A toy distributor that supplies retail chains needs a folding-arm camera quadcopter for beginners of about ten and up. They fly it in living rooms and in gardens on calm, dry days, watch the picture on a phone, and carry it in a jacket pocket or school bag. It should look like a small sports car, with working lights. The distributor already has the 2.4 GHz handset, so the craft must pair with that and send video to phones by Wi-Fi.

Beginners hit walls and land hard. The chains send back whatever can't be mended at home, so the owner must be able to replace whatever strikes first with one small screwdriver. The battery must come out by hand and charge from a USB Micro-B lead, and no one may be able to touch the bare cell. One control must cut all power even if the software hangs.

The maker moulds and assembles plastic toys. Its mould tools take one side slide at most, and its line assembles by hand with small screwdrivers.

| Target | Value |
|---|---|
| Yearly volume | 100,000 |
| Mass, ready to fly | 200 g at most |
| Folded, blade protection off | 160 × 125 × 75 mm at most |
| Flight time | 12 minutes |
| Battery voltage; average power in flight | 3.7 V; 20 W |
| Full charge | within 4 hours |
| Camera view, by remote | from straight ahead to straight down, within 2 s |
| Flat wall met from any side | must not touch the blades |
| Push on the blade protection | 2 N without touching a blade |
| Drop onto its feet, wooden floor | 0.5 m, then flies again |
| Standard | EN IEC 62115, electric toys |

# The design

**What 20 W can lift**

Power sets the rotors. At the 200 g limit each of four rotors lifts 0.49 N. With a 120 mm disc (0.0113 m²) the ideal power is 0.49^1.5 / √(2 × 1.2 × 0.0113) = 2.1 W, or 8.3 W for four. Video and cameras take 1.6 W, which leaves at most 18.4 W, so motors and blades together must reach at least 45 %. With 80 mm rotors the ideal power is 12.5 W and they would have to reach 68 %, which small rotors don't. I take 120 mm.

My mass budget is 158 g. A piece-by-piece estimate comes to about 182 g, still to be weighed, so I size loads for 182 g. At twice hover thrust each arm then carries 0.9 N, and 1.0 N at 200 g.

**Getting 240 mm of rotors into a pocket**

The motors stand 199 mm apart across and 134 mm along. That leaves 14 mm between the front and rear discs and about 7 mm between a front disc and the body. Each motor is 83 mm from its hinge.

If the arms folded end to end on one level, they would take 2 × (83 + 11) = 188 mm, over the 160 mm limit. So the arms lie on two levels: with the floor at −3 mm, the tops of the front roots are at 46.2 mm and of the rear roots at 21.5 mm. The rear arms fold forward first, under the open front arms, and the front arms then fold back.

The tops of the rear blade screws reach 35.75 mm and the front arm's underside is at 37.2 mm, a gap of 1.4 mm. Most of that gap comes from sinking each motor 1 mm into its cup.

A one-piece propeller laid along a folded arm would stick out 60 mm past the motor and make the craft about 227 mm long. Each rotor therefore has two separate blades on pivots, which lie back along the arm. Folded, the craft measures about 143 × 110 × 64 mm.

**Rotors**

A 1503 outrunner drives each rotor directly. Hover at 182 g needs 1.8 W ideal. If the blades turn 60 % of shaft power into lift, that is 3.0 W at the shaft, or 4.1 mN m at an estimated 7,000 rpm. The motor gives 4 mN m continuously and 7 at peak. At 158 g the need is 3.6 mN m. Peak thrust is thus 1.7 to 1.9 times hover, which the limit of 12 A instead of 13 A lowers to about 1.6 to 1.8. The motor's two bearings, 2 × 5 × 1.5 mm, carry the 0.9 N of lift and the blades' imbalance.

The blades are PA6, which fills their 0.7 mm edges. Each turns on its own shoulder screw, which bottoms on the bell and leaves 0.25 mm of end play, so that spin pulls the blade straight. One screw frees a broken blade.

**A hinge that stays open**

Lift at the motor puts 0.9 × 83 = 75 N mm on the hinge. Across its 12 mm face that is about 6 N on the keeper. The arm has a 9 mm journal in a collar of the lower body. An acetal disc, held by two screws, keeps it there. Two sprung arcs on the disc carry bumps that drop into dimples.

Each dimple lies 1.1° past its stop, so the spring keeps pressing the arm against the stop. I estimate 0.03 N m of hold, against 7 mN m of motor reaction. How much lasts as the acetal creeps is to be tested. The three motor leads pass through a 2 mm bore on the hinge axis, so folding twists them and doesn't stretch them.

The arms are ABS channels with 1 mm walls, closed by a screwed cover. At the root, full lift gives about 3 MPa. Crashes will decide their life. One hand of arm serves front left and rear right and the other hand the remaining two, so two arm shapes do for four places.

**Landing and walls**

The front arm covers carry legs 39 mm long. A spigot on the cover takes a leg's load into the motor cup. The tail stands on two feet under the belly.

The guards are PP loops, which bend and recover. Each hooks into the arm, latches round the motor cup and comes off by hand. They cover the outer side of each rotor only. A full hoop would also protect the front, but the rim alone would add about 2.5 g to each motor, and the motors have no continuous torque to spare at 182 g. It must come all the same, open only over the arm, because the bare blades can cut a hand or face. Two more stays from the guard's ring must hold it, as a rim fixed only at the outer loop would give way to 2 N; at about 0.5 g a stay, the estimate rises to 182 + 4 × (2.5 + 2 × 0.5) = 196 g. How two rims pass in the 14 mm between the discs and one in the 7 mm beside the body, and how the hoop comes off past the arm, has still to be worked out. The model that follows lacks the hoops, the stronger motors, the separate rear feet, the blade clip and the screen ahead of the battery's cell that these notes call for, and can't be released without them.

**Camera**

The head turns between two cheeks under the nose. If its whole 7 g sat at the front face, 12 mm out, it would need 0.8 mN m. A 2 g servo gives 10 mN m. The servo sits inside the head and its spline presses into the left cheek. The right trunnion is an open channel for the leads. The chin is rounded to 19.9 mm about an axis 23.1 mm above the floor, so it clears the floor by 3.2 mm as it tilts.

**Battery and power**

A 1.2 Ah cell, four-fifths used at 20 W, lasts 10.7 minutes, which is too short. A 1.8 Ah cell lasts 16. It is shut in a welded ABS case with 1 mm left for swelling, and the pack slides in at the tail. A 10 mm pouch can swell by 1 mm, and a thermistor on top would leave it 0.5 mm, so the thermistor lies in the 2.5 mm gap under the cell, ahead of the latch. A 0.4 mm PC sheet under the cell and a wall of the lid behind it keep pins pushed through the latch's slots off the cell; how hard a push the sheet stands is to be tested. The pressed latch would leave no room for the sheet, so the case reaches 0.4 mm deeper into the belly. A pin can still reach the cell's front end, slanted through the 1.2 mm vents over the charger or straight through the 2 mm gap over the USB socket. That end needs a screen that lets air and the cell's leads past, which has still to be worked out. Charging runs at 0.6 A, and a thermistor stops it outside 0 to 45 °C.

The main board lies above the pack on silicone grommets. It carries the inertial sensor and the four motor drivers. Holding the roof button for 1.5 s turns off the main switch and the regulator in hardware.

**Moulding**

At 100,000 a year every plastic piece but the die-cut sheet under the cell is injection moulded, with walls mostly of 1 to 1.2 mm and draft on the deep faces. The arms are open below, so their cores pull straight. Only the canopy, for its nose windows, and the camera cheeks need a slide, one each. Lamp lenses are tinted PC, and the other shells are ABS.

**Assembly and service**

1. Screw the motor into each arm, lay its leads and close the cover.
2. Offer the arms up from below, then fit the keeper discs and their screws from above.
3. Clamp the leads in rubber sleeves, so that folding doesn't pull on the solder.
4. Screw the camera head with its cheeks under the nose, then fit the battery plug, main board and light boards and solder the motor leads.
5. Fit the canopy and drive its screws from below, then close the belly cover over the video board and the downward camera.
6. Fit blades, guards and battery.

Soldering, gluing and welding need more than the line's screwdrivers, so the maker must be asked whether it can do them.

The owner changes blades, and front legs with their arm covers, with a small cross-head screwdriver and guards and battery by hand. The rear feet are part of the belly cover, to which the downward camera is glued, so they must become separate, screwed-on pieces. Each spare blade is packed with a new screw that has thread lock on it.

**Check against the brief**

| Target | Verdict |
|---|---|
| Volume | Moulded pieces suit it; whether the line can drive 60 screws a craft, 6 million a year, has to be worked out |
| 200 g | 158 to 182 g estimated, 196 g with hoops, up to 200 g with heavier motors, which leaves nothing to spare: the screen ahead of the cell, the blade clip and the rear feet's screws take it over, **missed** unless the shells lose at least as much; to be weighed |
| Folded size | Met with the blades laid back along the arms: 143 × 110 × 64 mm, within 160 × 125 × 75 mm; nothing holds them there, so a clip has still to be drawn |
| 12 minutes | 16 by calculation; to be tested |
| 3.7 V, 20 W | One cell; the power needs at least 39 % efficiency at 182 g, 45 % at 200 g, to be tested |
| Charge in 4 hours | About 3.5 estimated; to be tested |
| Camera view | 90° in 1.5 s at the servo's rated speed, within the 2 s; the distributor must say whether the handset has a control for it |
| Wall from any side | **Missed** ahead and behind, where the blades reach 23 and 17 mm past the guards; sideways the guards touch first, at least 10 mm outside the blades, but how hard a hit they stand is to be tested |
| 2 N push | About 3 N estimated for the present loops; to be tested, with the full hoops too |
| 0.5 m drop | To be tested, once the bending of the front arms is worked out: the camera has as little as 3.2 mm under it |
| EN IEC 62115 | To be tested |
| Handset and phone links | Fitted; pairing to be tested |
| Sports-car look, working lights | Headlamp boards and tail LEDs are provided; the look is for the distributor to judge |
| Home repair, closed cell, power cut | Met by layout, save that the rear feet can't be changed alone, and that the 1.2 mm vents over the charger and the 2 mm gap over the USB socket, too narrow for a finger, let a pin reach the cell: **missed** until the feet unscrew and the cell's front end is screened |

Weak spots I accept, save where I name a change:

- At 182 g, hover takes slightly more than the motors' continuous torque. Motors rated above the measured need at 200 g, by my estimate 4.1 × 200 / 182 = 4.5 mN m, must replace them, each at most 1 g heavier; the choice waits for that measurement. If they are taller, the front arms must rise by as much, or the rear blades won't pass under them.
- The cell's protection may trip at 14 A, and full throttle would draw 13 A. A trip could drop the craft on someone, so the flight controller limits full throttle to 12 A in all, to be measured on a nearly empty cell.
- The roof button's tongue strains by about 1.7 % at each press and needs a cycling test. So does the battery latch, which bends at each charge.
- The guards must come off before the arms fold.
- The motors and the tilt have no seals.

design.py (build123d, millimetres) builds the pieces and their assembly, and ends with product, the parts list, where each made piece names the folder of its shop programs. Its other words: bodies: what moves as one, the first standing still; joins: how the copies of a body hold; joints: a tree, each at 0 in the pose drawn; stops: copies that meet at the end of a range; followers: pushed along until they touch; cables: drawn only; order: each copy with the way it comes from, and how far; show: about six seconds of the product at work; limbs: a latch, tab or flap that bends as part of its piece; yearly: how many are made in a year; spec: the ratings, loads, sizes and flows of such a product; drives: what moves each axis; balances: it walks, flies, swims or balances. Part 1 of 3:

FILE: design.py
"""Folding-arm camera quadcopter. The nose points to -y;"left" is the craft's own left, +x."""

import math
from functools import cache

from build123d import *


WALL, STOUT_WALL = 1.0, 1.2
DRAFT, SHUT_OFF = 0.7, 3
PLAY = 0.2
FLOOR = -3  # legs and feet end here, under the origin of the body's pieces, so that the tilting camera keeps 3 mm off the ground

# Thread-forming screws
SHELL_PILOT, SHELL_CLEAR, SHELL_BOSS, SHELL_LENGTH = 1.3, 2.0, 3.8, 6
SMALL_PILOT, SMALL_CLEAR, SMALL_BOSS, SMALL_LENGTH = 1.1, 1.7, 3.2, 4

# Arm hinges: (x, y, top of the arm's root) on the left side, the open arm's heading and its swing
FRONT_HINGE, FRONT_HEADING, FRONT_FOLD = (24, -32, 46.2), -21, 111.5
REAR_HINGE, REAR_HEADING, REAR_FOLD = (27, 26.3, 21.5), 26, 112.2

# Arm: the hinge is its origin, x runs out along it, z = 0 is the top of its root
ARM_LENGTH, ARM_CRANK, ARM_WIDTH, ARM_EDGE = 83, 5.5, 10.6, 1.4
CRANK_END = 22
ARM_TOP, ROOT_BOTTOM, ARM_BOTTOM = 2.6, -6.8, -9
TOP_STEP, TOP_RAMP, STEP_SKEW = 25.5, 6, 35
BOTTOM_STEP, BOTTOM_RAMP = 27, 4.5
HUB_D = 12.6
CUP_D, CUP_TOP, CUP_BOTTOM, CUP_FLOOR = 21.6, 1.2, -9.8, 1.2
CUP_BORE, CUP_BLEND = 19.2, 5
MOTOR_SEAT = -1  # so deep that the rear blades pass under the open front arms as they fold
COVER_SCREWS = [(15, -4.6), (42, -ARM_CRANK), (65, -ARM_CRANK)]
JOURNAL_D, THRUST_H, DISC_Z = 9, PLAY, 2.5  # the disc's arcs draw the thrust face against its plate
LEAD_BORE, DISC_SCREW, STOP_RIBS = 2, 2.75, (6, 11.2)
GUARD_LUG = (3.6, 0.85, 6)  # wide, proud, high
LEG_OUT, LEG_TOP, LEG_TIP, LEG_CORE = 3, (7, 11.4), (3.4, 6.4), 37.6
PIVOT_PIN = 4

# Hinge disc: a bar that keeps the arm in its plate, and two sprung arcs with a bump each.
# Each dimple lies DETENT_LEAD degrees past its stop, so the bump stays 0.15 up its flank: the arcs press the arm against the stop and take up its end play.
DISC_D, BAR_WIDTH, BAR_T = 12.4, 5.4, 2.4
KEY_L, KEY_H, KEY_LEAD_IN, KEY_PRESS = 4.4, 1.2, 0.3, 0.06
ARC_IN, ARC_T, ARC_END, ARC_GAP = 4.6, 1.9, 146, 0.65
DETENT_R, DETENT_ANGLE, DETENT_D, DETENT_TIP, DETENT_H, DETENT_LEAD = 5.4, 131, 1.5, 0.65, 0.65, 1.1
STOP_PUSH = 72  # degrees from the arm: the way in which the open stop pushes its journal

# Motor: z = 0 is the face of its base
BELL_D, BELL_BOTTOM, BELL_TOP = 18.4, 2.0, 9.1
MOTOR_BASE_D, MOTOR_BASE_T, MOTOR_CIRCLE, MOTOR_SCREW = 15.6, 1.8, 10, 1.6
MOTOR_SCREW_ANGLES = (0, 120, 240)
SHAFT_D, BEARING_D, BEARING_W = 2, 5, 1.5
BLADE_PIVOT = 5.2

# Blade: its pivot is its origin. Rows: radius, leading and trailing edge, height of the chord's middle, pitch angle, thickness
EYE_D, EYE_H, EYE_BORE = 6, 5.9, 2.75
BLADE_ROWS = [(1.6, 1.7, -1.7, 3.6, 30, 2), (5, 3.3, -3.4, 3.6, 29, 1.6), (9, 5.0, -5.8, 3.5, 25, 1.3), (14, 6.3, -7.8, 3.4, 22, 1.2), (21, 6.7, -8.8, 3.3, 18, 1.1),
              (29, 6.4, -8.6, 3.2, 15, 1.05), (37, 5.6, -7.4, 3.1, 13, 1), (44, 4.6, -5.9, 3.0, 11, 0.95), (50, 3.7, -4.3, 2.9, 10, 0.9), (55, 2.8, -2.7, 2.8, 9, 0.85)]
BLADE_EDGE, BLADE_CAMBER = 0.7, 0.04
SCREW_HEAD, SCREW_HEAD_H, SCREW_SHOULDER, SCREW_THREAD, SCREW_THREAD_L = 3.8, 0.9, 2.5, 1.6, 2.1
END_PLAY, THREAD_RELIEF, THREAD_DEPTH = 0.25, 0.4, 2.65

# Guard: its origin lies on the motor's axis under the cup
RING_D, RING_BORE, RING_T, RING_WALL_H = 25.4, 17.6, 1.6, 2.2
RAIL_PATH = [(0, 0.2), (30, 1.6), (51, 2.8), (63, 7.5), (70, 18), (73, 31)]
RAIL_DEPTHS, RAIL_WIDTH, RAIL_ROOT, RAIL_TIP = [3.5] * 7 + [3.6, 3.8, 4, 3.9, 3.6, 3.2, 3, 3], 1.9, 13.2, 11.4  # depths at even steps from root to tip
GUARD_TOP, GUARD_BAR, GUARD_CORNER = 30, 2.6, 3.4
LATCH_WIDTH, LATCH_TAB, LATCH_T, TAB_WIDTH = 5.6, 14.8, 1.0, 3
HOOK_X, HOOK_T, HOOK_WIDTH, HOOK_H, HOOK_TOE = -12.6, 1.4, 4, 5.8, 1.0  # the hook inside the arm
GUARD_PIVOT, GUARD_TILT = (-9.8, 0, 0.6), 12  # unlatched, the guard tips down about this place until the hook is free

# Canopy
CANOPY_WALL, GROOVE, GROOVE_WIDTH, CANOPY_DRAFT = 1.15, 0.25, 0.45, 1.5
# Top, every 8 from y = -84: height on the centre line, fall at x = 20, x of the bonnet's crease, height of the crease
CROWN_START, CROWN_STEP, CROWN_HALF, CREASE_RAMP = -84, 8, 38, 2.4
CROWN = [(44.5, 1.0, 15.5, 0), (49.2, 0.6, 14.5, 0.1), (52.0, 0.4, 13.8, 0.7), (53.5, 0.3, 14.2, 1.2), (54.5, 0.3, 16.2, 1.3), (55.3, 0.3, 20.2, 1.1), (56.0, 0.4, 27, 0.4), (56.7, 0.7, 32, 0),
         (57.2, 1.1, 33, 0), (57.2, 1.3, 33, 0), (56.6, 1.3, 33, 0), (55.3, 1.3, 33, 0), (53.6, 1.3, 33, 0), (51.4, 1.3, 33, 0), (48.6, 1.3, 33, 0), (46.0, 1.2, 33, 0), (47.2, 1.2, 33, 0), (50.5, 1.2, 33, 0)]
# Flank, from the nose round to the tail: wall (x, y), edge of the top (x, y), height of the rounding, depth of the scallop
FLANK = [((0, -80.4), (0, -75.6), 5, 0), ((9, -79.9), (8, -75.1), 5, 0), ((17, -78.4), (15, -73.4), 5.5, 0), ((24.5, -75.4), (21.4, -69.2), 7, 0), ((30, -70.4), (25.8, -64), 8, 0),
         ((32.2, -62), (27.9, -57.5), 8, 0), ((32.7, -50), (28.6, -48.5), 7, 0), ((32.6, -38), (27.9, -38), 7, 0), ((31.4, -28.5), (25.2, -30.5), 7, 0), ((27.4, -23), (21.2, -24.5), 8, 0.1),
         ((23.2, -18), (17.6, -18), 9.5, 0.7), ((21.7, -9), (16.6, -9.5), 10.5, 1), ((21.6, 2), (16.4, 2), 10.5, 1), ((21.6, 14), (16.1, 14), 9.5, 1), ((21.3, 26), (15.8, 26), 8, 0.6),
         ((20.2, 35), (15.5, 34.5), 7, 0), ((18.6, 42), (14.8, 40.4), 6.5, 0), ((15.6, 45.6), (12.8, 42.8), 5, 0), ((8, 46.6), (7, 43.6), 4.5, 0), ((0, 46.8), (0, 43.8), 4.5, 0)]
ROUND = [(0, 1), (0.06, 0.72), (0.2, 0.46), (0.42, 0.25), (0.7, 0.1), (1, 0), (1.35, -0.1)]
SCALLOP = [(0, 1), (0.08, 0.76), (0.42, 0.62), (0.68, 0.43), (0.77, 0.15), (1, 0), (1.35, -0.1)]
SHOULDER = [(14, 4.6), (34.6, 20.6, 3), (35.2, 27.5, 4), (33, 33, 4), (14, 45.4)]
SHOULDER_HIGH, SHOULDER_SLOPE = (34, 28.8), 39
FENDER_RIM, SHOULDER_RIM, TAIL_RIM = FRONT_HINGE[2] + 0.3, REAR_HINGE[2] + 0.3, 32.7
RIM = [(-100, 33), (-71, 33, 5), (-64, 38.5, 4), (-62, FENDER_RIM, 2), (-16.5, FENDER_RIM), (8.6, 41.5), (9.8, SHOULDER_RIM), (60, SHOULDER_RIM)]
TAIL_GAP = [(20.4, 20), (20.4, 39.9), (22.6, 43.3), (22.6, 60)]
ARCH = [(0, 40.4), (14.5, 40.4, 4), (21, 32)]
FLANK_LINE = [(14.4, -72.4), (21.8, -66.2), (26.2, -57.5), (27.3, -48.5), (26.6, -38.6), (23.8, -31.6), (19.6, -24.6), (16.2, -17), (15.3, -4), (14.9, 14), (14.2, 34)]
BONNET_FRONT, ROOF_REAR = -74.4, 36.4
SCREEN_LINE = [(24.9, -34), (16, -38.8), (6.6, -41.4)]
ROOF_LINES = [[(0, -16.4), (15.9, -15.8)], [(0, -21.8), (7.1, -21.6), (7.1, -19.2), (16.6, -18.3)], [(0, 24), (14.6, 23.2)]]
WING_LINES = [([(25.3, -60), (34, -62.4)], 51), ([(26.6, 16.6), (26.6, 29)], 30)]
HATCH_Y, HATCH_SIZE, HATCH_TILT = -37.8, (14.2, 15.6), 5.5
BUTTON_Y, BUTTON_D, BUTTON_NECK, BUTTON_ROOT, BUTTON_SLOT = -11, 9.2, 4.8, -3.6, 0.6
HEADLAMP = [(13.4, 45.4, 0.7), (29.4, 45.4, 1), (29.2, 51.6, 1), (22.5, 50.1, 8)]
LENS_BACK = [(12, -76.8), (17.3, -74.7), (20, -72.6), (24, -68.4), (30, -63.6), (12, -60)]
NOSE_VENT = [(25.8, 42.9, 0.3), (27.2, 35.6, 0.35), (28.5, 42.7, 0.3)]
NOSE_HOLE, NOSE_HOLE_Z = 2.4, 42.9
TAIL_LAMP = [(20.6, 32.4, 0.4), (27.6, 30.8, 0.4), (26.6, 33.6, 1), (20.6, 37.6, 0.4)]
CANOPY_SCREWS = [(10, -50, 47.9), (10, 37, 38.8)]  # x, y, height of the seat

BODY_BOTTOM, BODY_TOP, DECK, NOSE_FLOOR, TAIL = 14.5, 47.4, 31.4, 40, 43
BODY_PLAN = [(0, -44.5), (16.85, -44.5, 3), (16.85, -29, 2), (19.95, -24.5, 3), (19.95, TAIL), (0, TAIL)]
BAY_WALL, DECK_TOP = WALL, DECK + STOUT_WALL
STEP_Y, WAIST_END, WAIST_TOP = -31, 12, 42.8
BODY_RIM = [(-100, NOSE_FLOOR + WALL), (-60, NOSE_FLOOR + WALL), (-59.6, BODY_TOP), (-20, BODY_TOP), (WAIST_END - 0.6, WAIST_TOP), (WAIST_END, DECK_TOP)]
REAR_PARTING = REAR_HINGE[2] + PLAY + WALL
NOSE_PLAN = [(0, -78.6), (7, -78.6), (16.6, -76.9), (23.7, -74), (28.8, -69.6), (30.7, -62), (31.1, -49.5, 2), (16, -41.5), (0, -41.5)]
WING_PLAN = [(16.2, -43), (30.6, -50.5), (31.1, -49.5), (31, -38), (29.9, -29.4), (26.4, -24.6), (19.2, -20), (19.2, -24.6), (16.2, -28.8)]
COLLAR_D, COLLAR_H = 13.4, 2.2
BRACE_TOP, BRACE_Y, BRACE_T = 51.4, (-39.6, -24.5), 1.3
FRONT_STOP = [(27.3, -41.3), (30, -43), (27.3, -48.2), (24.5, -46.7)]
REAR_STOP = [(19.3, 37.3), (27, 32.3), (28.2, 34.4), (19.3, 39.9)]
GUSSET_Y = (17.3, 34)
SLEEVE_D, SLEEVE_BORE, SLEEVE_L, SLEEVE_GRIP = 2.4, 1.55, 3, 2.1
SLEEVE_AT = {True: (12.2, -30.7, 50), False: (17.3, 27.8, 34.4)}
BELLY_SCREWS = [(11, -38.6, 32), (22.2, 17, BODY_BOTTOM)]
CHEEK_SCREWS, CHEEK_PILOT = [(20.2, -63), (20.2, -53)], 5.6
WELL_D = 3.8
BOARD_SIZE, BOARD_CORNER, BOARD_Y, BOARD_Z, BOARD_T = (32, 56), 2, 5, 37.5, 1.0
BOARD_HOLES, BOARD_HOLE_D = (12.6, 24.4), 3.2
GROMMET_D, GROMMET_BORE, GROMMET_FLANGE, GROMMET_SQUEEZE = 4.6, 2.4, 0.7, 0.2
PLUG_Y, PLUG_SIZE, PLUG_EARS, CONTACT_PITCH, CONTACT_Z = -25.8, (11, 4.6), 8.5, 5, 23.9
# Where the leads meet the main board, in its own coordinates; the motors' pads are on both sides
PHASE_X, PHASE_PADS, SUPPLY_PADS, ANTENNA_PAD = 14.3, {True: (-19, -16.4, -13.8), False: (13.8, 16.4, 19)}, (6, -24.6), (-1.6, 26)
SERVO_SOCKET, VIDEO_SOCKET, LIGHT_SOCKET = (-12.2, -6), (12.2, -5.4), (12.2, 2.6)
LIGHT_PADS, CELL_PADS, THERMISTOR_PADS, CHARGE_LAMP = (1.3, -2.4), (3.2, 6), [(13.2, -2), (14.6, -2)], (7, -2)
TAIL_LIGHT = (14.8, 21.45)
LIGHT_AT, LIGHT_HEADING, LIGHT_SIZE, LIGHT_CORNER, LIGHT_T = (19.6, -68.4), 28, (10, 8.4), 0.5, 0.8

# The power switch
SWITCH_W = 6  # body, both ways
SWITCH_H = 9.5  # height of the button's top over the board
SWITCH_HB = 3.5  # height of the body over the board
SWITCH_BUTTON = 3.5  # button diameter
SWITCH_PY = 4.5  # terminals apart along y
SWITCH_LEG = 0.7  # terminal width
SWITCH_SPAN = 9  # width over the terminals
SWITCH_TRAVEL, SWITCH_GAP, SWITCH_TOP = 0.25, 0.3, BOARD_Z + BOARD_T + SWITCH_H

BELLY_BOTTOM, BELLY_CHAMFER, BELLY_KNEE = 6.5, 4.2, 12.5
FOOT_AT, FOOT_D = (16.9, 33), (6.4, 4.2)
ANTENNA_Y, ANTENNA_SIZE, WIRE_ANTENNA = 39.4, (22, 3.4, 0.3), (0.6, 6, 25)
RAIL_X, VIDEO_Y, VIDEO_SIZE, FLOW_Y = 12.5, 3, (22, 28), -21

# Battery
CELL = (34, 50, 10)
PACK_HALF, PACK_FRONT, PACK_REAR, PACK_BOTTOM, PACK_TOP, PACK_SEAM, PACK_WALL = 18.25, -23.5, 51.5, 15.7, 31.1, 26.1, 0.95
CELL_Y, CELL_RIB = 20.6, 2.1  # on its ribs and its shield the cell has 1 mm under the lid to swell into
CELL_SHIELD = (21.4, 50.2, 0.4)  # keeps pins pushed through the latch's slots off the cell
THERMISTOR, THERMISTOR_AT = (3.6, 6, 0.5), (12.8, 12)  # under the cell, beside the shield
CHARGER_SIZE, CHARGER_CORNER, CHARGER_Y, CHARGER_Z = (33, 16), 1, -14.4, 20.1
# The latch: about 6 N on the pad lift the barb out; the tip then meets its stop before the tongue reaches the cell
TONGUE_ROOT, TONGUE_TIP, TONGUE_WIDTH, TONGUE_T, TONGUE_TRAVEL, BARB_H = 30, PACK_REAR - 2.3, 14, 1.6, 2.3, 0.85
PAD_WIDTH, PAD_H, PAD_PITCH, GRIPS = 10, 2.5, 2, (44.6, 47.2)
PACK_KEY = (10, 1.2, 1)  # x, wide, proud

# Camera: the tilt axis is the origin of the head's pieces
TILT_AXIS = (0, -65.6, 20.1)
HEAD_OUTLINE = [(0, -18.6), (10.4, -18.6, 2), (14.4, -13.8, 2), (14.4, 2, 4), (15.9, 9.4, 2), (12.8, 14.6, 2), (0, 14.6)]
HEAD_FRONT, HEAD_REAR, HEAD_CHAMFER = -11.4, 9.6, 1.2
HEAD_SWEEP = 19.9  # the chin is rounded to this radius, so that it clears the floor as it tilts
HEAD_INSIDE = HEAD_FRONT + STOUT_WALL
FRAME_OUTLINE = [(0, -13.9), (10.9, -13.9, 0.6), (10.9, -0.5), (13.8, 9.5, 0.6), (11.2, 13, 0.6), (0, 12)]
FRAME_BAR, FRAME_FORK, FRAME_T = 1.4, 1.8, 1.1
MAIN_LENS, MAIN_LENS_Z, DUMMY_LENS, DUMMY_AT = 8.4, -6.3, 6.4, (6.3, 6.6)
CHEEK_D, CHEEK_IN, CHEEK_OUT, CHEEK_CHAMFER, BARREL_D = 21, 19.4, 27.4, 2, 16
CRADLE = [(-68, 25), (-68, NOSE_FLOOR), (-49.5, NOSE_FLOOR), (-47, 31.5), (-29.5, 27.6), (-29.5, 22.4), (-61, 21)]
CRADLE_IN, CRADLE_OUT = 16.9, 25.2
TRUNNION_D, TRUNNION_END = 7, 11.4
SERVO, SERVO_X = (14.6, 8.2, 16), 10.8
SPLINE_D, SPLINE_ROOT, SPLINE_TEETH, SPLINE_L, SPLINE_PRESS = 3.9, 3.5, 20, 2.8, 0.06  # the 20-tooth output of sub-micro servos
HEAD_SCREWS = [(-9.4, 9.4), (9, -12)]
TILT = 90

ROTORS = {"front left": (117, 69, -106), "front right": (84, 74, -113), "rear left": (56, 127, -61), "rear right": (72, 45, -134)}


def both(half):
    """A closed outline from its +x half."""
    return [*(p for p in half if p[0]), *((-p[0], *p[1:]) for p in half[::-1] if p[0])]


def whole(half):
    """A closed outline from its +x half, with a corner wherever the half meets the centre line at a slant."""
    first, last = ([end] if end[1] != near[1] else [] for end, near in ((half[0], half[1]), (half[-1], half[-2])))
    side = half[1:-1]
    return [*first, *side, *last, *((-p[0], *p[1:]) for p in side[::-1])]


def pairs(places):
    return [(side * p[0], *p[1:]) for p in places for side in (1, -1)]


def polar(radius, angle):
    return radius * math.cos(math.radians(angle)), radius * math.sin(math.radians(angle))


def lean(height, draft=DRAFT):
    return abs(height) * math.tan(math.radians(draft))


def inset(points, depth):
    """The outline moved inward; corner radii follow."""
    way = math.copysign(1, sum(a[0] * b[1] - b[0] * a[1] for a, b in zip(points, [*points[1:], points[0]])))
    moved = []
    for k, p in enumerate(points):
        before, here, after = (Vector(q[:2]) for q in (points[k - 1], p, points[(k + 1) % len(points)]))
        a, b = (Vector(-v.Y, v.X).normalized() * way for v in (here - before, after - here))
        spot = here + (a + b) * (depth / (1 + a.dot(b)))
        moved.append((spot.X, spot.Y, *(max(r - depth * math.copysign(1, a.cross(b).Z * way), 0.3) for r in p[2:])))
    return moved


def outline(points):
    """A face on XY through (x, y) or (x, y, corner radius)."""
    face = Face(Wire.make_polygon([p[:2] for p in points]))
    for p in points:
        if len(p) > 2:
            face = face.fillet_2d(p[2], [face.vertices().sort_by_distance(p[:2])[0]])
    return face


def prism(shape, start, end, draft=0, axis="z"):
    """An outline drawn along an axis; with draft it narrows toward the end. Its coordinates are x y, y z or x z."""
    plane, way = {"z": (Plane.XY, 1), "x": (Plane.YZ, 1), "y": (Plane.XZ, -1)}[axis]
    run = plane.z_dir * way * (end - start)
    if draft and isinstance(shape, list):
        return Solid.make_loft([plane.offset(way * at) * outline(points).outer_wire() for at, points in ((start, shape), (end, inset(shape, lean(end - start, draft))))], True)
    face = plane.offset(way * start) * (outline(shape) if isinstance(shape, list) else shape)
    face = face if face.normal_at().dot(run) > 0 else -face
    return Solid.extrude_taper(face, run, draft) if draft else Solid.extrude(face, run)


def block(x0, x1, y0, y1, start, end, draft=0, axis="z"):
    return prism([(x0, y0), (x1, y0), (x1, y1), (x0, y1)], start, end, draft, axis)


def post(at, d, start, end, draft=0, axis="z", end_d=None):
    """A round pin or hole of diameter d at its start."""
    origin, way = {"z": ((at[0], at[1], start), (0, 0, 1)), "x": ((start, at[0], at[1]), (1, 0, 0)), "y": ((at[0], start, at[1]), (0, 1, 0))}[axis]
    plane = Plane(origin, z_dir=Vector(way) * (end - start))
    end_d = d - 2 * lean(end - start, draft) if end_d is None else end_d
    return Solid.make_cylinder(d / 2, abs(end - start), plane) if end_d == d else Solid.make_cone(d / 2, end_d / 2, abs(end - start), plane)


def pilot(at, start, end):
    """The cored hole for a shell screw."""
    return post(at, SHELL_PILOT + 0.05, start, end, 0.7)


def sector(inner, outer, first, last):
    """Part of a ring on XY, between two angles."""
    arcs = [Edge.make_three_point_arc(*(polar(r, a) for a in (first, (first + last) / 2, last))) for r in (inner, outer)]
    return Face(Wire([*arcs, *(Edge.make_line(polar(inner, a), polar(outer, a)) for a in (first, last))]))


def other_side(shape):
    return shape.mirror(Plane.YZ)


def twice(*shapes):
    return [*shapes, *map(other_side, shapes)]


def other_hand(shape, plane):
    with BuildPart() as piece:
        add(shape)
        mirror(about=plane, mode=Mode.REPLACE)
    return piece.part


def crown_row(y):
    """The row of CROWN at any y."""
    place = min(max((y - CROWN_START) / CROWN_STEP, 0), len(CROWN) - 1.001)
    k, t = int(place), place % 1
    rows = (CROWN[max(k - 1, 0)], CROWN[k], CROWN[k + 1], CROWN[min(k + 2, len(CROWN) - 1)])
    return [b + t * (c - a + t * (2 * a - 5 * b + 4 * c - d + t * (3 * (b - c) + d - a))) / 2 for a, b, c, d in zip(*rows)]


def crown_height(x, y):
    top, fall, crease, step = crown_row(y)
    return top - fall * (x / 20) ** 2 + step * min(max((abs(x) - crease) / CREASE_RAMP + 1, 0), 1)


@cache
def crown(depth):
    """All that lies under the canopy's top, lowered by depth."""
    sections = []
    for k, (top, fall, crease, step) in enumerate(CROWN):
        y, down = CROWN_START + k * CROWN_STEP, depth * (1.08 if k < 3 else 1.02)
        at = lambda x, rise: (x, y, top - down - fall * (x / 20) ** 2 + rise)
        foot, edges = crease - CREASE_RAMP, []
        for s in (1, -1):
            wing = [at(s * x, step) for x in (crease, (crease + CROWN_HALF) / 2, CROWN_HALF)]
            edges += [Edge.make_line(at(s * foot, 0), wing[0]), Edge.make_spline(wing), Edge.make_line(wing[2], (s * CROWN_HALF, y, 0))]
        sections.append(Wire([Edge.make_spline([at(-foot, 0), at(0, 0), at(foot, 0)]), *edges, Edge.make_line((CROWN_HALF, y, 0), (-CROWN_HALF, y, 0))]))
    return Solid.make_loft(sections)


@cache
def flank(depth):
    """The drafted wall and its rounded edge, all round the canopy, moved in by depth."""
    ribs = []
    for wall, edge, height, scallop in FLANK:
        rib = []
        for plain, hollow in zip(ROUND, SCALLOP):
            inward, down = (a + (b - a) * scallop for a, b in zip(plain, hollow))
            x, y = (w + (e - w) * inward for w, e in zip(wall, edge))
            rib.append(Vector(x, y, crown_height(*edge) - down * height + max(inward - 1, 0) * max(crown_height(x, y) - crown_height(*edge), 0) * 3))
        ribs.append(rib)
    ribs += [[Vector(-p.X, p.Y, p.Z) for p in rib] for rib in ribs[-2:0:-1]]
    rings = []
    for k, rib in enumerate(ribs):
        along = [(b - p).normalized() + (p - a).normalized() for a, p, b in zip(ribs[k - 1], rib, ribs[(k + 1) % len(ribs)])]
        ups = [Vector(0, 0, 1), *((b - p).normalized() + (p - a).normalized() for a, p, b in zip(rib, rib[1:], rib[2:])), rib[-1] - rib[-2]]
        moved = [p - a.cross(up).normalized() * depth for p, a, up in zip(rib, along, ups)]
        foot = moved[0] + along[0].cross(Vector(0, 0, 1)).normalized() * lean(moved[0].Z - 15, CANOPY_DRAFT)
        rings.append([Vector(foot.X, foot.Y, 15), *moved, Vector(moved[-1].X, moved[-1].Y, 64)])
    steps = [(b[1] - a[1]).length for a, b in zip(ribs, [*ribs[1:], ribs[0]])]
    start = len(FLANK) - 1
    marks = [sum((steps[start:] + steps[:start])[:k]) for k in range(len(steps) + 1)]
    wires = [Wire([Edge.make_spline(list(ring[start:] + ring[:start]), periodic=True, parameters=marks)]) for ring in zip(*rings)]
    bands = [Shell.make_loft(wires[:2], True), Shell.make_loft(wires[1:-1]), Shell.make_loft(wires[-2:], True)]
    return Solid(Shell([Face(wires[0]), *(f for band in bands for f in band.faces()), Face(wires[-1])])).fix()


def shoulder_plane(depth=0):
    return Plane((SHOULDER_HIGH[0], 0, SHOULDER_HIGH[1]), x_dir=(0, 1, 0), z_dir=(math.sin(math.radians(SHOULDER_SLOPE)), 0, math.cos(math.radians(SHOULDER_SLOPE)))).offset(-depth)


@cache
def shoulder(depth):
    """The sloping housing over the left rear hinge."""
    with BuildPart() as housing:
        add(prism(inset(SHOULDER, depth), SHOULDER_RIM - 4, 48, DRAFT))
        split(bisect_by=shoulder_plane(depth), keep=Keep.BOTTOM)
        slope = housing.faces().sort_by(Axis.Z)[-1]
        fillet([e for e in slope.edges() if e.center().X > 18], 1.6 - depth)
        add(block(15.6, 40, 0, 50, 0, 50), mode=Mode.INTERSECT)
    return housing.part


@cache
def skin(depth):
    """The canopy as a solid, moved in by depth."""
    with BuildPart() as body:
        add(flank(depth))
        add(crown(depth), mode=Mode.INTERSECT)
        add(twice(shoulder(depth)))
    return body.part


def under_rim(rise=0):
    """All that lies below the canopy's rim."""
    side = prism(inset(RIM + [(RIM[-1][0], 0), (RIM[0][0], 0)], -rise), -60, 60, axis="x")
    return side.fuse(prism(inset(both(ARCH), -rise), RIM[0][0], -70, axis="y"), prism(inset(both(TAIL_GAP), -rise), SHOULDER_RIM - 1, TAIL_RIM + rise, 3))


def strip(points, smooth=False):
    """A panel line through points, as a face."""
    path = Edge.make_spline([Vector(p) for p in points]) if smooth else None
    spots = [path @ (k / 12) for k in range(13)] if smooth else [Vector(p) for p in points]
    ways = [(b - a).normalized() for a, b in zip(spots, spots[1:])]
    spots[0], spots[-1] = spots[0] - ways[0] * 0.12, spots[-1] + ways[-1] * 0.12
    shifts = [(a + b).cross(Vector(0, 0, 1)) * (GROOVE_WIDTH / 2 / (1 + a.dot(b))) for a, b in zip([ways[0], *ways], [*ways, ways[-1]])]
    left, right = ([p + shift * s for p, shift in zip(spots, shifts)] for s in (1, -1))
    if not smooth:
        return Face(Wire.make_polygon(left + right[::-1]))
    return Face(Wire([Edge.make_spline(left), Edge.make_line(left[-1], right[-1]), Edge.make_spline(right), Edge.make_line(right[0], left[0])]))


def panel_lines():
    across = lambda points: [(-x, y) for x, y in points[:0:-1]] + points
    sides = [prism(strip(points, True), 42, 64) for points in (FLANK_LINE, SCREEN_LINE)] + [prism(strip(points), low, 64) for points, low in WING_LINES]
    ends = [strip(across([(0, y), end]), True) for y, end in ((BONNET_FRONT, FLANK_LINE[0]), (ROOF_REAR, FLANK_LINE[-1]))]
    return [*twice(*sides), *(prism(face, 42, 64) for face in [*ends, *(strip(across(points)) for points in ROOF_LINES)])]


def button_slot():
    with BuildSketch() as slot:
        for grow, mode in ((2 * BUTTON_SLOT, Mode.ADD), (0, Mode.SUBTRACT)):
            with Locations((0, BUTTON_Y)):
                Circle((BUTTON_D + grow) / 2, mode=mode)
                Rectangle(BUTTON_NECK + grow, BUTTON_ROOT - BUTTON_Y, align=(Align.CENTER, Align.MIN), mode=mode)
    return slot.sketch.face()


def hatch_place():
    return Pos(0, HATCH_Y, crown_height(4, HATCH_Y)) * Rot(HATCH_TILT, 0, 0)


def hatch_opening(start, end, grow=0):
    x, y = HATCH_SIZE[0] / 2 + grow, HATCH_SIZE[1] / 2 + grow
    return prism([(a * x, HATCH_Y + b * y, 0.6) for a, b in ((1, 1), (-1, 1), (-1, -1), (1, -1))], start, end)


def nose_windows():
    """The headlamp openings, the vents under them and the hole between them, drawn along y."""
    return [*twice(prism(HEADLAMP, -95, -62, axis="y"), prism(NOSE_VENT, -95, -68, axis="y")), post((0, NOSE_HOLE_Z), NOSE_HOLE, -95, -77, axis="y")]


@cache
def make_canopy():
    with BuildPart() as lines:
        add(panel_lines())
        add(post((0, BUTTON_Y), BUTTON_D - 2.4, 50, 60).cut(post((0, BUTTON_Y), BUTTON_D - 2.4 - 2 * GROOVE_WIDTH, 50, 60)))
        add(skin(GROOVE), mode=Mode.SUBTRACT)
    # Ledges for the hatch, the button's plunger and the screw bosses
    ledges = [hatch_place() * block(-4, 4, s * (HATCH_SIZE[1] / 2 - 1.8), s * (HATCH_SIZE[1] / 2 + 1), -WALL, -2 * WALL) for s in (1, -1)]
    with BuildPart() as bosses:
        add(post((0, BUTTON_Y), 2.2, crown_height(0, BUTTON_Y) - 0.7, SWITCH_TOP + SWITCH_GAP, 1))
        for x, y, seat in pairs(CANOPY_SCREWS):
            add(post((x, y), SHELL_BOSS + 0.1, crown_height(x, y) - 0.4, seat, DRAFT))
            add([pilot((x, y), seat, seat + SHELL_LENGTH - 0.4), post((x, y), 1.9, seat, seat + 0.3, end_d=SHELL_PILOT)], mode=Mode.SUBTRACT)
    with BuildPart() as room:
        add(skin(CANOPY_WALL))
        add([*bosses.solids(), *ledges], mode=Mode.SUBTRACT)
    with BuildPart() as canopy:
        add(skin(0))
        add([*nose_windows(), *twice(prism(TAIL_LAMP, 25, 48)), prism(button_slot(), 50, 60), hatch_opening(50, 60).cut(*ledges), under_rim()], mode=Mode.SUBTRACT)
        add(lines.part, mode=Mode.SUBTRACT)
        add(room.part, mode=Mode.SUBTRACT)
    return canopy.part


@cache
def make_roof_hatch():
    """A blanking plate, bonded on the canopy's two ledges."""
    x, y = HATCH_SIZE[0] / 2 - 0.1, HATCH_SIZE[1] / 2 - 0.2
    with BuildPart() as hatch:
        with BuildSketch():
            RectangleRounded(2 * x, 2 * y, 0.6)
            with Locations((0, y)):
                Rectangle(8, 0.8, mode=Mode.SUBTRACT)
        extrude(amount=-WALL)
    return hatch.part


@cache
def make_left_headlamp_lens():
    with BuildPart() as pane:
        add(prism(inset(HEADLAMP, 0.1), -85, -63, axis="y"))
        add(flank(0), mode=Mode.INTERSECT)
    with BuildPart() as lens:
        # The flange is bonded behind the canopy's wall
        add(prism([(13.6, 43.8, 0.5), (28.6, 43.8, 0.5), (27.8, 50.4, 0.5), (22.5, 49.4), (13.6, 46.4, 0.5)], -85, -63, axis="y"))
        add(flank(CANOPY_WALL + 0.05), mode=Mode.INTERSECT)
        add(pane.part)
        add(flank(CANOPY_WALL + 0.05 + STOUT_WALL), mode=Mode.SUBTRACT)
        add(prism([(-90, 40), (-67.2, 40), (-67.2, 46.6), (-63.2, 52), (-90, 52)], 0, 40, axis="x"), mode=Mode.INTERSECT)
        add(prism(LENS_BACK, 46, 55), mode=Mode.SUBTRACT)
    return lens.part


def make_right_headlamp_lens():
    return other_hand(make_left_headlamp_lens(), Plane.YZ)


@cache
def make_left_tail_lamp():
    slab = lambda top, bottom: shoulder_plane(top) * block(0, 60, -10, 40, 0, top - bottom)
    with BuildPart() as pane:
        add(prism(inset(TAIL_LAMP, 0.1), 20, 50))
        add(slab(0, CANOPY_WALL + 0.05 + WALL), mode=Mode.INTERSECT)
    with BuildPart() as lamp:
        # The flange is bonded under the shoulder
        add(prism([(21.2, 30.2, 0.5), (27.4, 29.2, 0.5), (26, 33.2, 0.5), (21.2, 36.4, 0.5)], 20, 50))
        add(slab(CANOPY_WALL + 0.05, CANOPY_WALL + 0.05 + WALL), mode=Mode.INTERSECT)
        add(pane.part)
    return lamp.part


def make_right_tail_lamp():
    return other_hand(make_left_tail_lamp(), Plane.YZ)


MOTOR_AT = (ARM_LENGTH, -ARM_CRANK)
CRANK_TURN = 2 * math.degrees(math.atan2(ARM_CRANK, CRANK_END))
CRANK_RADIUS = CRANK_END / math.sin(math.radians(CRANK_TURN))


def along_crank(run):
    """A place on the middle of the arm's crank, so far from the hinge; its x runs along the arm."""
    angle = CRANK_TURN - math.degrees(run / CRANK_RADIUS)
    return Pos(CRANK_END, CRANK_RADIUS - ARM_CRANK) * Rot(0, 0, -angle) * Pos(0, -CRANK_RADIUS)


def arm_plan(depth):
    """The cranked beam from the hinge to the motor, seen from above."""
    half, turn, radius = ARM_WIDTH / 2 - depth, CRANK_TURN, CRANK_RADIUS
    sides = []
    for r in (radius + half, radius - half):
        arc = [Vector(CRANK_END, radius - ARM_CRANK) + Vector(polar(r, -90 - a)) for a in (turn, turn / 2, 0)]
        sides.append((Edge.make_three_point_arc(*arc), Edge.make_line(arc[2], (ARM_LENGTH, arc[2].Y))))
    ends = [Edge.make_line(sides[0][0] @ 0, sides[1][0] @ 0), Edge.make_line(sides[0][1] @ 1, sides[1][1] @ 1)]
    return Face(Wire([*sides[0], *sides[1], *ends]))


def under_arm(rise=0):
    """All that lies below the arm's stepped underside."""
    cup = ARM_LENGTH - CUP_D / 2
    line = [(-40, ROOT_BOTTOM), (BOTTOM_STEP, ROOT_BOTTOM), (BOTTOM_STEP + BOTTOM_RAMP, ARM_BOTTOM), (cup - 1, ARM_BOTTOM), (cup + 1, CUP_BOTTOM), (130, CUP_BOTTOM)]
    return prism([(x - 0.2 * rise, z + rise) for x, z in line] + [(130, -70), (-40, -70)], -50, 50, axis="y")


def beam(depth):
    """The arm's beam with the slanted step in its top, moved in by depth."""
    low, high, ramp = -depth, ARM_TOP - depth, TOP_RAMP * math.cos(math.radians(STEP_SKEW))
    over = prism([(-60, low), (-ramp / 2, low, 2.5), (ramp / 2, high, 5), (90, high), (90, 20), (-60, 20)], -60, 60, axis="y")
    with BuildPart() as body:
        add(prism(arm_plan(depth), CUP_BOTTOM - 1, ARM_TOP + 1, DRAFT))
        add(Pos(TOP_STEP + TOP_RAMP / 2 + 0.3 * depth, -ARM_CRANK) * Rot(0, 0, -STEP_SKEW) * over, mode=Mode.SUBTRACT)
        sides = [f for f in body.faces() if 0.005 < f.normal_at().Z < 0.1 and 1 < f.center().X < ARM_LENGTH - 1]
        fillet([e for f in sides for e in f.edges() if e.bounding_box().min.Z > low - 0.1], ARM_EDGE - depth)
    return body.part


def arm_room(depth):
    """The lead channel, with the hollows under the hub and under the motor."""
    floor = MOTOR_SEAT - CUP_FLOOR * depth
    channel = beam(depth) - post(MOTOR_AT, CUP_BORE + 2.2 * depth, ARM_TOP + 1, floor, 1)
    return [channel, post((0, 0), HUB_D - 2 * depth, ROOT_BOTTOM - 1, -depth, DRAFT),
            post(MOTOR_AT, CUP_D - 2 * depth, CUP_BOTTOM - 1, floor, DRAFT)]


def cup_blend(z):
    """The outline at a height that runs the beam's sides into the motor's cup."""
    half, cup = (size / 2 - lean(z - CUP_BOTTOM + 1) - 0.03 for size in (ARM_WIDTH, CUP_D))
    angle = math.degrees(math.asin((half + CUP_BLEND) / (cup + CUP_BLEND)))
    centre = Vector(polar(cup + CUP_BLEND, 180 - angle))
    arc = [centre + Vector(polar(CUP_BLEND, a)) for a in (-90, -45 - angle / 2, -angle)]
    sides = [Edge.make_three_point_arc(*((p.X, s * p.Y) for p in arc)) for s in (1, -1)]
    return Pos(*MOTOR_AT, z) * Wire([*sides, *(Edge.make_line(sides[0] @ end, sides[1] @ end) for end in (0, 1))])


def cover_seat(x):
    """Height of the cover's underside."""
    return ROOT_BOTTOM if x < BOTTOM_STEP else ARM_BOTTOM


def screw_seat(x):
    """Height of the face that a cover screw's head bears on."""
    return -5.5 if x < BOTTOM_STEP else -4.9


COVER_T, COVER_WELL = 1.1, 3.0
MOTOR_SCREWS = [(MOTOR_AT[0] + x, MOTOR_AT[1] + y) for x, y in (polar(MOTOR_CIRCLE / 2, a) for a in MOTOR_SCREW_ANGLES)]


def disc_keys():
    """Two keys on the journal that grip the hinge disc's bar and set its bumps to the arm.."""
    jaw, top = (BAR_WIDTH - KEY_PRESS) / 2, DISC_Z + KEY_H
    keys = post((0, 0), JOURNAL_D - 0.6, DISC_Z, top, DRAFT) & block(-KEY_L / 2, KEY_L / 2, -JOURNAL_D, JOURNAL_D, DISC_Z, top, DRAFT)
    return keys.cut(prism(both([(jaw, DISC_Z), (jaw, top - KEY_LEAD_IN), (jaw + KEY_LEAD_IN, top)]), -JOURNAL_D, JOURNAL_D, axis="x"))


@cache
def make_arm_a():
    with BuildPart() as arm:
        add(beam(0))
        add(post((0, 0), HUB_D, ROOT_BOTTOM - 1, 0, DRAFT))
        add(post(MOTOR_AT, CUP_D, CUP_BOTTOM - 1, CUP_TOP, DRAFT))
        add(Solid.make_loft([cup_blend(CUP_BOTTOM - 1), cup_blend(CUP_TOP)], True))
        add([post(MOTOR_AT, CUP_BORE, MOTOR_SEAT, ARM_TOP + 1, end_d=CUP_BORE + 0.12), *arm_room(WALL)], mode=Mode.SUBTRACT)
        add(under_arm(), mode=Mode.SUBTRACT)
        add([post(p, MOTOR_SCREW + 0.3, MOTOR_SEAT - 2, 1) for p in MOTOR_SCREWS] + [post(MOTOR_AT, 4.6, MOTOR_SEAT - 2, 1)], mode=Mode.SUBTRACT)
        add(Pos(*MOTOR_AT) * block(-9.2, -6.2, -1.6, 1.6, MOTOR_SEAT - 2, 0.5), mode=Mode.SUBTRACT)
        wide, proud, high = GUARD_LUG
        add(Pos(*MOTOR_AT) * prism([(CUP_D / 2 - 0.6, CUP_BOTTOM), (CUP_D / 2 + proud - 0.2, CUP_BOTTOM), (CUP_D / 2 + proud - 0.25, CUP_BOTTOM + high), (CUP_D / 2 - 0.6, CUP_BOTTOM + high)], -wide / 2, wide / 2, axis="y"))
        # The journal with its thrust face, the ribs behind the places where the stops bear, and the cover's bosses
        add([post((0, 0), HUB_D - 0.6, 0, THRUST_H), post((0, 0), JOURNAL_D, 0, DISC_Z - 0.3), post((0, 0), JOURNAL_D, DISC_Z - 0.3, DISC_Z, end_d=JOURNAL_D - 0.6)])
        add(disc_keys())
        add(twice(post((DISC_SCREW, 0), SHELL_BOSS - 0.4, -0.5, -2.7, 1)))
        add([post((0, 0), LEAD_BORE, -3, DISC_Z), *twice(pilot((DISC_SCREW, 0), DISC_Z, -1.7))], mode=Mode.SUBTRACT)
        for run in STOP_RIBS:
            half, foot = ARM_WIDTH / 2 - 0.6, ROOT_BOTTOM + COVER_T + PLAY
            add(along_crank(run) * block(-0.65, 0.65, -half, half, -0.5, foot, 0.6).cut(block(-2, 2, 0.6, 3.6, foot, -2.8, 3)))
        for x, y in COVER_SCREWS:
            seat, roof = screw_seat(x) + WALL, ARM_TOP if x > TOP_STEP else 0
            add(post((x, y), SMALL_BOSS, roof - 0.5, seat, DRAFT))
            add(post((x, y), SMALL_PILOT, seat, roof - WALL), mode=Mode.SUBTRACT)
    return arm.part


def make_arm_b():
    return other_hand(make_arm_a(), Plane.XZ)


def arm_cover():
    """The plate that closes the channel from below."""
    gap = WALL + 0.2
    with BuildPart() as cover:
        with BuildSketch(Plane.XY.offset(CUP_BOTTOM - 1)) as plan:
            add(arm_plan(gap))
            Circle(HUB_D / 2 - gap + 0.05)
            with Locations(MOTOR_AT):
                Circle(CUP_D / 2 - gap + 0.05)
            # A flat that keeps the gate's stub clear of the hub
            with Locations((-HUB_D / 2, 0)):
                Rectangle(2 * (gap + 0.45), HUB_D, mode=Mode.SUBTRACT)
        extrude(amount=8)
        add(under_arm(COVER_T), mode=Mode.INTERSECT)
        add(under_arm(), mode=Mode.SUBTRACT)
        for x, y in COVER_SCREWS:
            floor, seat = cover_seat(x), screw_seat(x)
            add(post((x, y), COVER_WELL + 2.2, floor + 0.5, seat + WALL, DRAFT))
            add([post((x, y), COVER_WELL + 0.05, floor, seat, DRAFT), post((x, y), SMALL_CLEAR, floor, seat + WALL)], mode=Mode.SUBTRACT)
        # The slot for the guard's hook, and the wall that its toe lies on
        x, y, face = *MOTOR_AT, MOTOR_AT[0] + HOOK_X - 0.15
        add(block(face - 1.3, face + 0.1, y - HOOK_WIDTH / 2, y + HOOK_WIDTH / 2, ARM_BOTTOM + 0.5, CUP_BOTTOM + HOOK_H, 0.6))
        add(block(COVER_SCREWS[2][0] + COVER_WELL / 2 + 0.6, face - 0.5, y - 0.6, y + 0.6, ARM_BOTTOM + 0.5, screw_seat(x), 0.6))
        add(block(face, face + HOOK_T + HOOK_TOE + 0.7, y - HOOK_WIDTH / 2 - 0.25, y + HOOK_WIDTH / 2 + 0.25, CUP_BOTTOM, 0), mode=Mode.SUBTRACT)
    return cover.part


def leg(depth, bottom):
    """The flat tapered leg down to a height, moved in by depth."""
    top, floor = CUP_BOTTOM + 0.5, FLOOR - FRONT_HINGE[2]
    size = lambda z: [tip + (root - tip) * (z - floor) / (CUP_BOTTOM - floor) - 2 * depth for root, tip in zip(LEG_TOP, LEG_TIP)]
    ring = lambda z: Pos(MOTOR_AT[0] + LEG_OUT, MOTOR_AT[1], z) * outline([(a * size(z)[0] / 2, b * size(z)[1] / 2, size(z)[0] * 0.42) for a, b in ((1, 1), (-1, 1), (-1, -1), (1, -1))]).outer_wire()
    return Solid.make_loft([ring(bottom), ring(top + depth)], True)


@cache
def make_front_arm_cover_a():
    with BuildPart() as cover:
        add(arm_cover())
        # A spigot that stands on the motor's floor carries the leg's load into the cup
        spigot, foot, top = CUP_D - 2 * WALL - 0.35, CUP_BOTTOM + COVER_T, MOTOR_SEAT - CUP_FLOOR
        add(post(MOTOR_AT, spigot, foot - 0.5, top, DRAFT).cut(post(MOTOR_AT, spigot - 2.2, top, foot, DRAFT), Pos(*MOTOR_AT) * block(-15, -4, -12, 12, 0, foot - 0.6, 1)))
        add(leg(0, FLOOR - FRONT_HINGE[2]))
        fillet(cover.faces().sort_by(Axis.Z)[0].edges(), 0.9)
        add(leg(WALL, CUP_BOTTOM - LEG_CORE), mode=Mode.SUBTRACT)
    return cover.part


def make_front_arm_cover_b():
    return other_hand(make_front_arm_cover_a(), Plane.XZ)


@cache
def make_rear_arm_cover_a():
    with BuildPart() as cover:
        add(arm_cover())
        add(post((0, 0), PIVOT_PIN + 0.3, ROOT_BOTTOM, ROOT_BOTTOM + COVER_T), mode=Mode.SUBTRACT)
        # Cooling slots under the motor
        with BuildSketch(Plane.XY.offset(CUP_BOTTOM)):
            with Locations(MOTOR_AT), GridLocations(3, 1, 3, 1):
                SlotOverall(8, 1.3, rotation=90)
        extrude(amount=COVER_T, mode=Mode.SUBTRACT)
    return cover.part


def make_rear_arm_cover_b():
    return other_hand(make_rear_arm_cover_a(), Plane.XZ)


@cache
def make_hinge_disc():
    """Keeps the arm in its plate."""
    r = DISC_D / 2
    with BuildPart() as disc:
        with BuildSketch(Plane.XZ):
            add(outline([(0, 0), (r, 0), (r, ARC_T), (ARC_IN - 0.2, BAR_T), (0, BAR_T)]))
        revolve(axis=Axis.Z)
        Box(DISC_D + 1, BAR_WIDTH, 3 * BAR_T, mode=Mode.INTERSECT)
        for turn in (0, 180):
            add(Rot(0, 0, turn) * (prism(sector(ARC_IN, r, 10, ARC_END), 0, ARC_T) - block(-r, 0, 0, BAR_WIDTH / 2 + ARC_GAP, -1, BAR_T)))
            add(post(polar(DETENT_R, turn + DETENT_ANGLE), DETENT_D, 0, -DETENT_H, end_d=DETENT_TIP))
        add([post((0, 0), LEAD_BORE, 0, BAR_T), *twice(post((DISC_SCREW, 0), SHELL_CLEAR - 0.1, 0, BAR_T))], mode=Mode.SUBTRACT)
    return disc.part


def blade_line(row, share, rise=0):
    """A point of a blade row's camber line, from its leading edge (0) to its trailing edge (1)."""
    r, leading, trailing, middle, pitch, _ = row
    chord = leading - trailing
    return r, leading - share * chord, middle + (0.5 - share) * chord * math.tan(math.radians(pitch)) + 4 * BLADE_CAMBER * chord * share * (1 - share) + rise


@cache
def make_blade_b():
    """Turns counter-clockwise seen from above."""
    sections = []
    for row in BLADE_ROWS:
        swell = ((0, 0), (0.12, 0.7), (0.35, 1), (0.7, 0.85), (1, 0))
        top, under = ([blade_line(row, share, s * (BLADE_EDGE + (row[5] - BLADE_EDGE) * full) / 2) for share, full in swell] for s in (1, -1))
        marks = [share for share, _ in swell]
        sections.append(Wire([Edge.make_spline(top, parameters=marks), Edge.make_line(top[-1], under[-1]), Edge.make_spline(under, parameters=marks), Edge.make_line(under[0], top[0])]))
    with BuildPart() as blade:
        add(Solid.make_loft(sections))
        add([post((0, 0), EYE_D, BLADE_ROWS[0][3], z, DRAFT) for z in (0, EYE_H)])
        add([post((0, 0), EYE_BORE, 0, EYE_H), post((0, 0), SCREW_HEAD + 0.3, EYE_H - SCREW_HEAD_H, EYE_H), post((0, 0), EYE_BORE + 0.3, EYE_H - SCREW_HEAD_H, EYE_H - SCREW_HEAD_H - 0.15, end_d=EYE_BORE)], mode=Mode.SUBTRACT)
    return blade.part


def make_blade_a():
    return other_hand(make_blade_b(), Plane.XZ)


SHOULDER_L = EYE_H - SCREW_HEAD_H + END_PLAY
RECESS_ARM, RECESS_WIDTH, RECESS_DEPTH = 1.0, 0.25, 0.7

RECESS = [(a * x - b * y, b * x + a * y) for a, b in ((1, 0), (0, 1), (-1, 0), (0, -1)) for x, y in ((RECESS_ARM, -RECESS_WIDTH), (RECESS_ARM, RECESS_WIDTH), (RECESS_WIDTH, RECESS_WIDTH))]
SCREW_PROFILE = [(0, -SCREW_THREAD_L), (SCREW_THREAD / 2 - 0.2, -SCREW_THREAD_L), (SCREW_THREAD / 2, -SCREW_THREAD_L + 0.2), (SCREW_THREAD / 2, 0), (SCREW_SHOULDER / 2, 0), (SCREW_SHOULDER / 2, SHOULDER_L),
                 (SCREW_HEAD / 2, SHOULDER_L), (SCREW_HEAD / 2, SHOULDER_L + SCREW_HEAD_H - 0.2), (SCREW_HEAD / 2 - 0.2, SHOULDER_L + SCREW_HEAD_H), (0, SHOULDER_L + SCREW_HEAD_H)]


@cache
def make_blade_screw():
    """A shoulder screw: it bottoms on the bell and leaves the blade free."""
    with BuildPart() as screw:
        with BuildSketch(Plane.XZ):
            add(outline(SCREW_PROFILE))
        revolve(axis=Axis.Z)
        add(prism(RECESS, SHOULDER_L + SCREW_HEAD_H - RECESS_DEPTH, SHOULDER_L + SCREW_HEAD_H), mode=Mode.SUBTRACT)
    return screw.part


def rail_line(side, grow=0):
    """The upper (1) or lower (-1) edge of the guard's rails, seen from the side. They are deepest in the bend."""
    path = Edge.make_spline([(x, 0, z) for x, z in RAIL_PATH], tangents=[Vector(b[0] - a[0], 0, b[1] - a[1]) for a, b in (RAIL_PATH[:2], RAIL_PATH[-2:])])
    steps = len(RAIL_DEPTHS) - 1
    points = [path @ (k / steps) + (path % (k / steps)).cross(Vector(0, 1, 0)) * side * (depth / 2 + grow) for k, depth in enumerate(RAIL_DEPTHS)]
    return Edge.make_spline([(p.X, p.Z) for p in points])


def guard_arch(depth, top):
    """The guard's loop seen from its end, narrowing toward the tip. Both faces of a rail lean in, for draft."""
    def arch(x, half):
        side = half - depth
        shoulder = side - lean(top + 5, 0.6)
        return Wire.make_polygon([(x, y, z) for y, z in both([(side, -5), (shoulder, top - GUARD_CORNER + depth / 2), (shoulder - GUARD_CORNER + depth / 2, top)])])
    return Solid.make_loft([arch(-depth, RAIL_ROOT), arch(80 + depth, RAIL_TIP)], True)


def latch_width():
    return block(5, 20, -LATCH_WIDTH / 2, LATCH_WIDTH / 2, -RING_T, 12, SHUT_OFF)


def under_tab():
    """The room under the latch's thumb tab."""
    back = CUP_D / 2 + GUARD_LUG[1] + 0.1 + LATCH_T
    return block(back - 0.5, LATCH_TAB + 0.5, -TAB_WIDTH / 2 - 0.45, TAB_WIDTH / 2 + 0.45, -RING_T, GUARD_LUG[2] + 0.5, SHUT_OFF)


def hook_width():
    return block(-20, -5, -HOOK_WIDTH / 2, HOOK_WIDTH / 2, -RING_T, 12, SHUT_OFF)


def latch_window():
    """The opening under the latch's hook."""
    catch = CUP_D / 2 + GUARD_LUG[1]
    return block(catch - 1.3, catch + 0.6, -LATCH_WIDTH, LATCH_WIDTH, -RING_T, GUARD_LUG[2] + 0.3, SHUT_OFF) & latch_width()


@cache
def make_guard():
    upper, lower, bore = rail_line(1), rail_line(-1), CUP_D + 0.25
    wide, proud, high = GUARD_LUG
    catch = CUP_D / 2 + proud
    with BuildPart() as loop:
        add(prism(Face(Wire([upper, lower, Edge.make_line(upper @ 0, lower @ 0), Edge.make_line(upper @ 1, lower @ 1)])), -20, 20, axis="y"))
        add(guard_arch(0, GUARD_TOP), mode=Mode.INTERSECT)
        add(guard_arch(RAIL_WIDTH, GUARD_TOP - GUARD_BAR), mode=Mode.SUBTRACT)
    with BuildPart() as guard:
        add(loop.part)
        add(post((0, 0), RING_D, -RING_T, RING_WALL_H, DRAFT))
        add(prism([(6, -5.6), (catch + 2, -5.6, 1.5), (catch + 2, 5.6, 1.5), (6, 5.6)], -RING_T, 0, DRAFT))
        add([post((0, 0), bore, 0, 5), post((0, 0), bore, RING_WALL_H - 0.4, RING_WALL_H + 0.1, end_d=bore + 1), post((0, 0), RING_BORE, -3, 1)], mode=Mode.SUBTRACT)
        # The ring is notched for the arm; the latch at its far side catches over the cup's lug
        add(block(-15, -5, -ARM_WIDTH / 2 - 2.3, ARM_WIDTH / 2 + 2.3, 0, 5), mode=Mode.SUBTRACT)
        add(block(5, 15, -LATCH_WIDTH / 2 - 1, LATCH_WIDTH / 2 + 1, 0, 5), mode=Mode.SUBTRACT)
        add([latch_window(), under_tab()], mode=Mode.SUBTRACT)
        add(block(catch + 0.5, LATCH_TAB, -TAB_WIDTH / 2, TAB_WIDTH / 2, high + 0.4, high + 1.5))
        add(prism([(catch + 0.1, -RING_T), (catch + 0.1 + LATCH_T, -RING_T), (catch + LATCH_T, high + 1.7), (catch + 0.1, high + 1.7),
                   (catch - 0.8, high + 0.5), (catch - 0.8, high + 0.15), (catch, high + 0.15)], -LATCH_WIDTH, LATCH_WIDTH, axis="y") & latch_width())
        # The hook keeps the ring's inner side up, so that a knock can't tip the loop into the rotor; its square toe comes free only as the unlatched guard tips down
        x, toe = HOOK_X, HOOK_H + 0.1
        add(prism([(x - 0.1, -RING_T), (x + HOOK_T + 0.5, -RING_T), (x + HOOK_T - 0.2, toe + 1.3), (x - HOOK_TOE + 0.4, toe + 1.3), (x - HOOK_TOE, toe + 0.9), (x - HOOK_TOE, toe), (x, toe)], -HOOK_WIDTH, HOOK_WIDTH, axis="y")
            & hook_width())
    return guard.part


def hinge_place(front, side):
    """An open arm's place; side 1 is the left."""
    (x, y, z), heading = (FRONT_HINGE, FRONT_HEADING) if front else (REAR_HINGE, REAR_HEADING)
    return Pos(side * x, y, z) * Rot(0, 0, heading if side > 0 else 180 - heading)


def hinge_bore(front, side):
    """A hinge's bore, and the detent's dimples for the open and the folded arm. All the bore's play lies toward the open stop, so the journal can't give way to it."""
    swing, top = side * (FRONT_FOLD if front else -REAR_FOLD), PLAY + COLLAR_H
    past, centre = math.copysign(DETENT_LEAD, swing), polar(PLAY / 2, 180 + math.copysign(STOP_PUSH, swing))
    dimples = [post(polar(DETENT_R, DETENT_ANGLE + turn + end), DETENT_D + 0.02, DISC_Z, DISC_Z - DETENT_H - 0.01, end_d=DETENT_TIP) for turn in (0, 180) for end in (-past, swing + past)]
    return [hinge_place(front, side) * cut for cut in (post(centre, JOURNAL_D + PLAY, 0, top + 1), post(centre, JOURNAL_D + 0.8, PLAY, PLAY + 0.3, end_d=JOURNAL_D + PLAY), *dimples)]


def open_stop(front):
    """The wall under a left hinge's plate that the open arm meets."""
    z = (FRONT_HINGE if front else REAR_HINGE)[2]
    arm = prism(arm_plan(0), CUP_BOTTOM - 1, ARM_TOP + 1, DRAFT)
    return prism(FRONT_STOP if front else REAR_STOP, z + 2 * PLAY, z - 5.2, 0.6) - hinge_place(front, 1) * (arm if front else arm.mirror(Plane.XZ))


def hinge_braces():
    """Over the front hinges, thick plates tied together by two cross walls; over the rear hinges, gussets up to the deck."""
    (ahead, behind), half, plate = BRACE_Y, BRACE_T / 2, FRONT_HINGE[2] + PLAY + COLLAR_H
    slab = lambda y0, y1, foot: block(-40, 40, y0, y1, foot, BRACE_TOP, 0.6)
    wing = prism(inset(WING_PLAN, 0.1), BODY_TOP - 0.5, plate, 3) & slab(ahead - half, behind + half, BODY_TOP - 0.6)
    side = prism(inset(both(BODY_PLAN), 0.01), BODY_TOP - 0.5, BRACE_TOP, 0.55) - prism(inset(both(BODY_PLAN), STOUT_WALL - 0.05), BRACE_TOP, BODY_TOP - 0.5, 0.55)
    gusset = lambda y, inner, knee, outer: prism([(inner, BODY_TOP), (outer, BODY_TOP), (outer - 0.1, plate), (knee, BRACE_TOP), (inner, BRACE_TOP)], y - 2, y + 2, axis="y") & slab(y - half, y + half, BODY_TOP - 0.1)
    cross = [block(-16.2, 16.2, y - half - 0.05, y + half + 0.05, NOSE_FLOOR + 0.5, BRACE_TOP, 0.6) for y in (ahead, SLEEVE_AT[True][1])]
    rear = [prism([(19, REAR_PARTING - 0.5), (25.4, REAR_PARTING - 0.5), (25.4, REAR_PARTING + 1.4), (19, DECK + 0.6)], y - 2, y + 2, axis="y") & block(0, 30, y - half, y + half, REAR_PARTING - 0.6, DECK_TOP, 0.6) for y in GUSSET_Y]
    return [side & slab(ahead - half, behind + half, BODY_TOP - 0.6), *cross, *twice(wing, gusset(ahead, 16, 23, 29.4), gusset(behind, 19.2, 21, 25), *rear)]


def screw_well(x, y, floor, seat):
    add(post((x, y), WELL_D + 2 * WALL + 2 * lean(seat - floor), floor + 0.3, seat, DRAFT))
    add([post((x, y), WELL_D + 2 * lean(seat - floor), floor, seat - WALL, DRAFT), post((x, y), SHELL_CLEAR, floor, seat)], mode=Mode.SUBTRACT)


BOARD_SCREWS = pairs([(BOARD_HOLES[0], BOARD_Y + s * BOARD_HOLES[1]) for s in (-1, 1)])
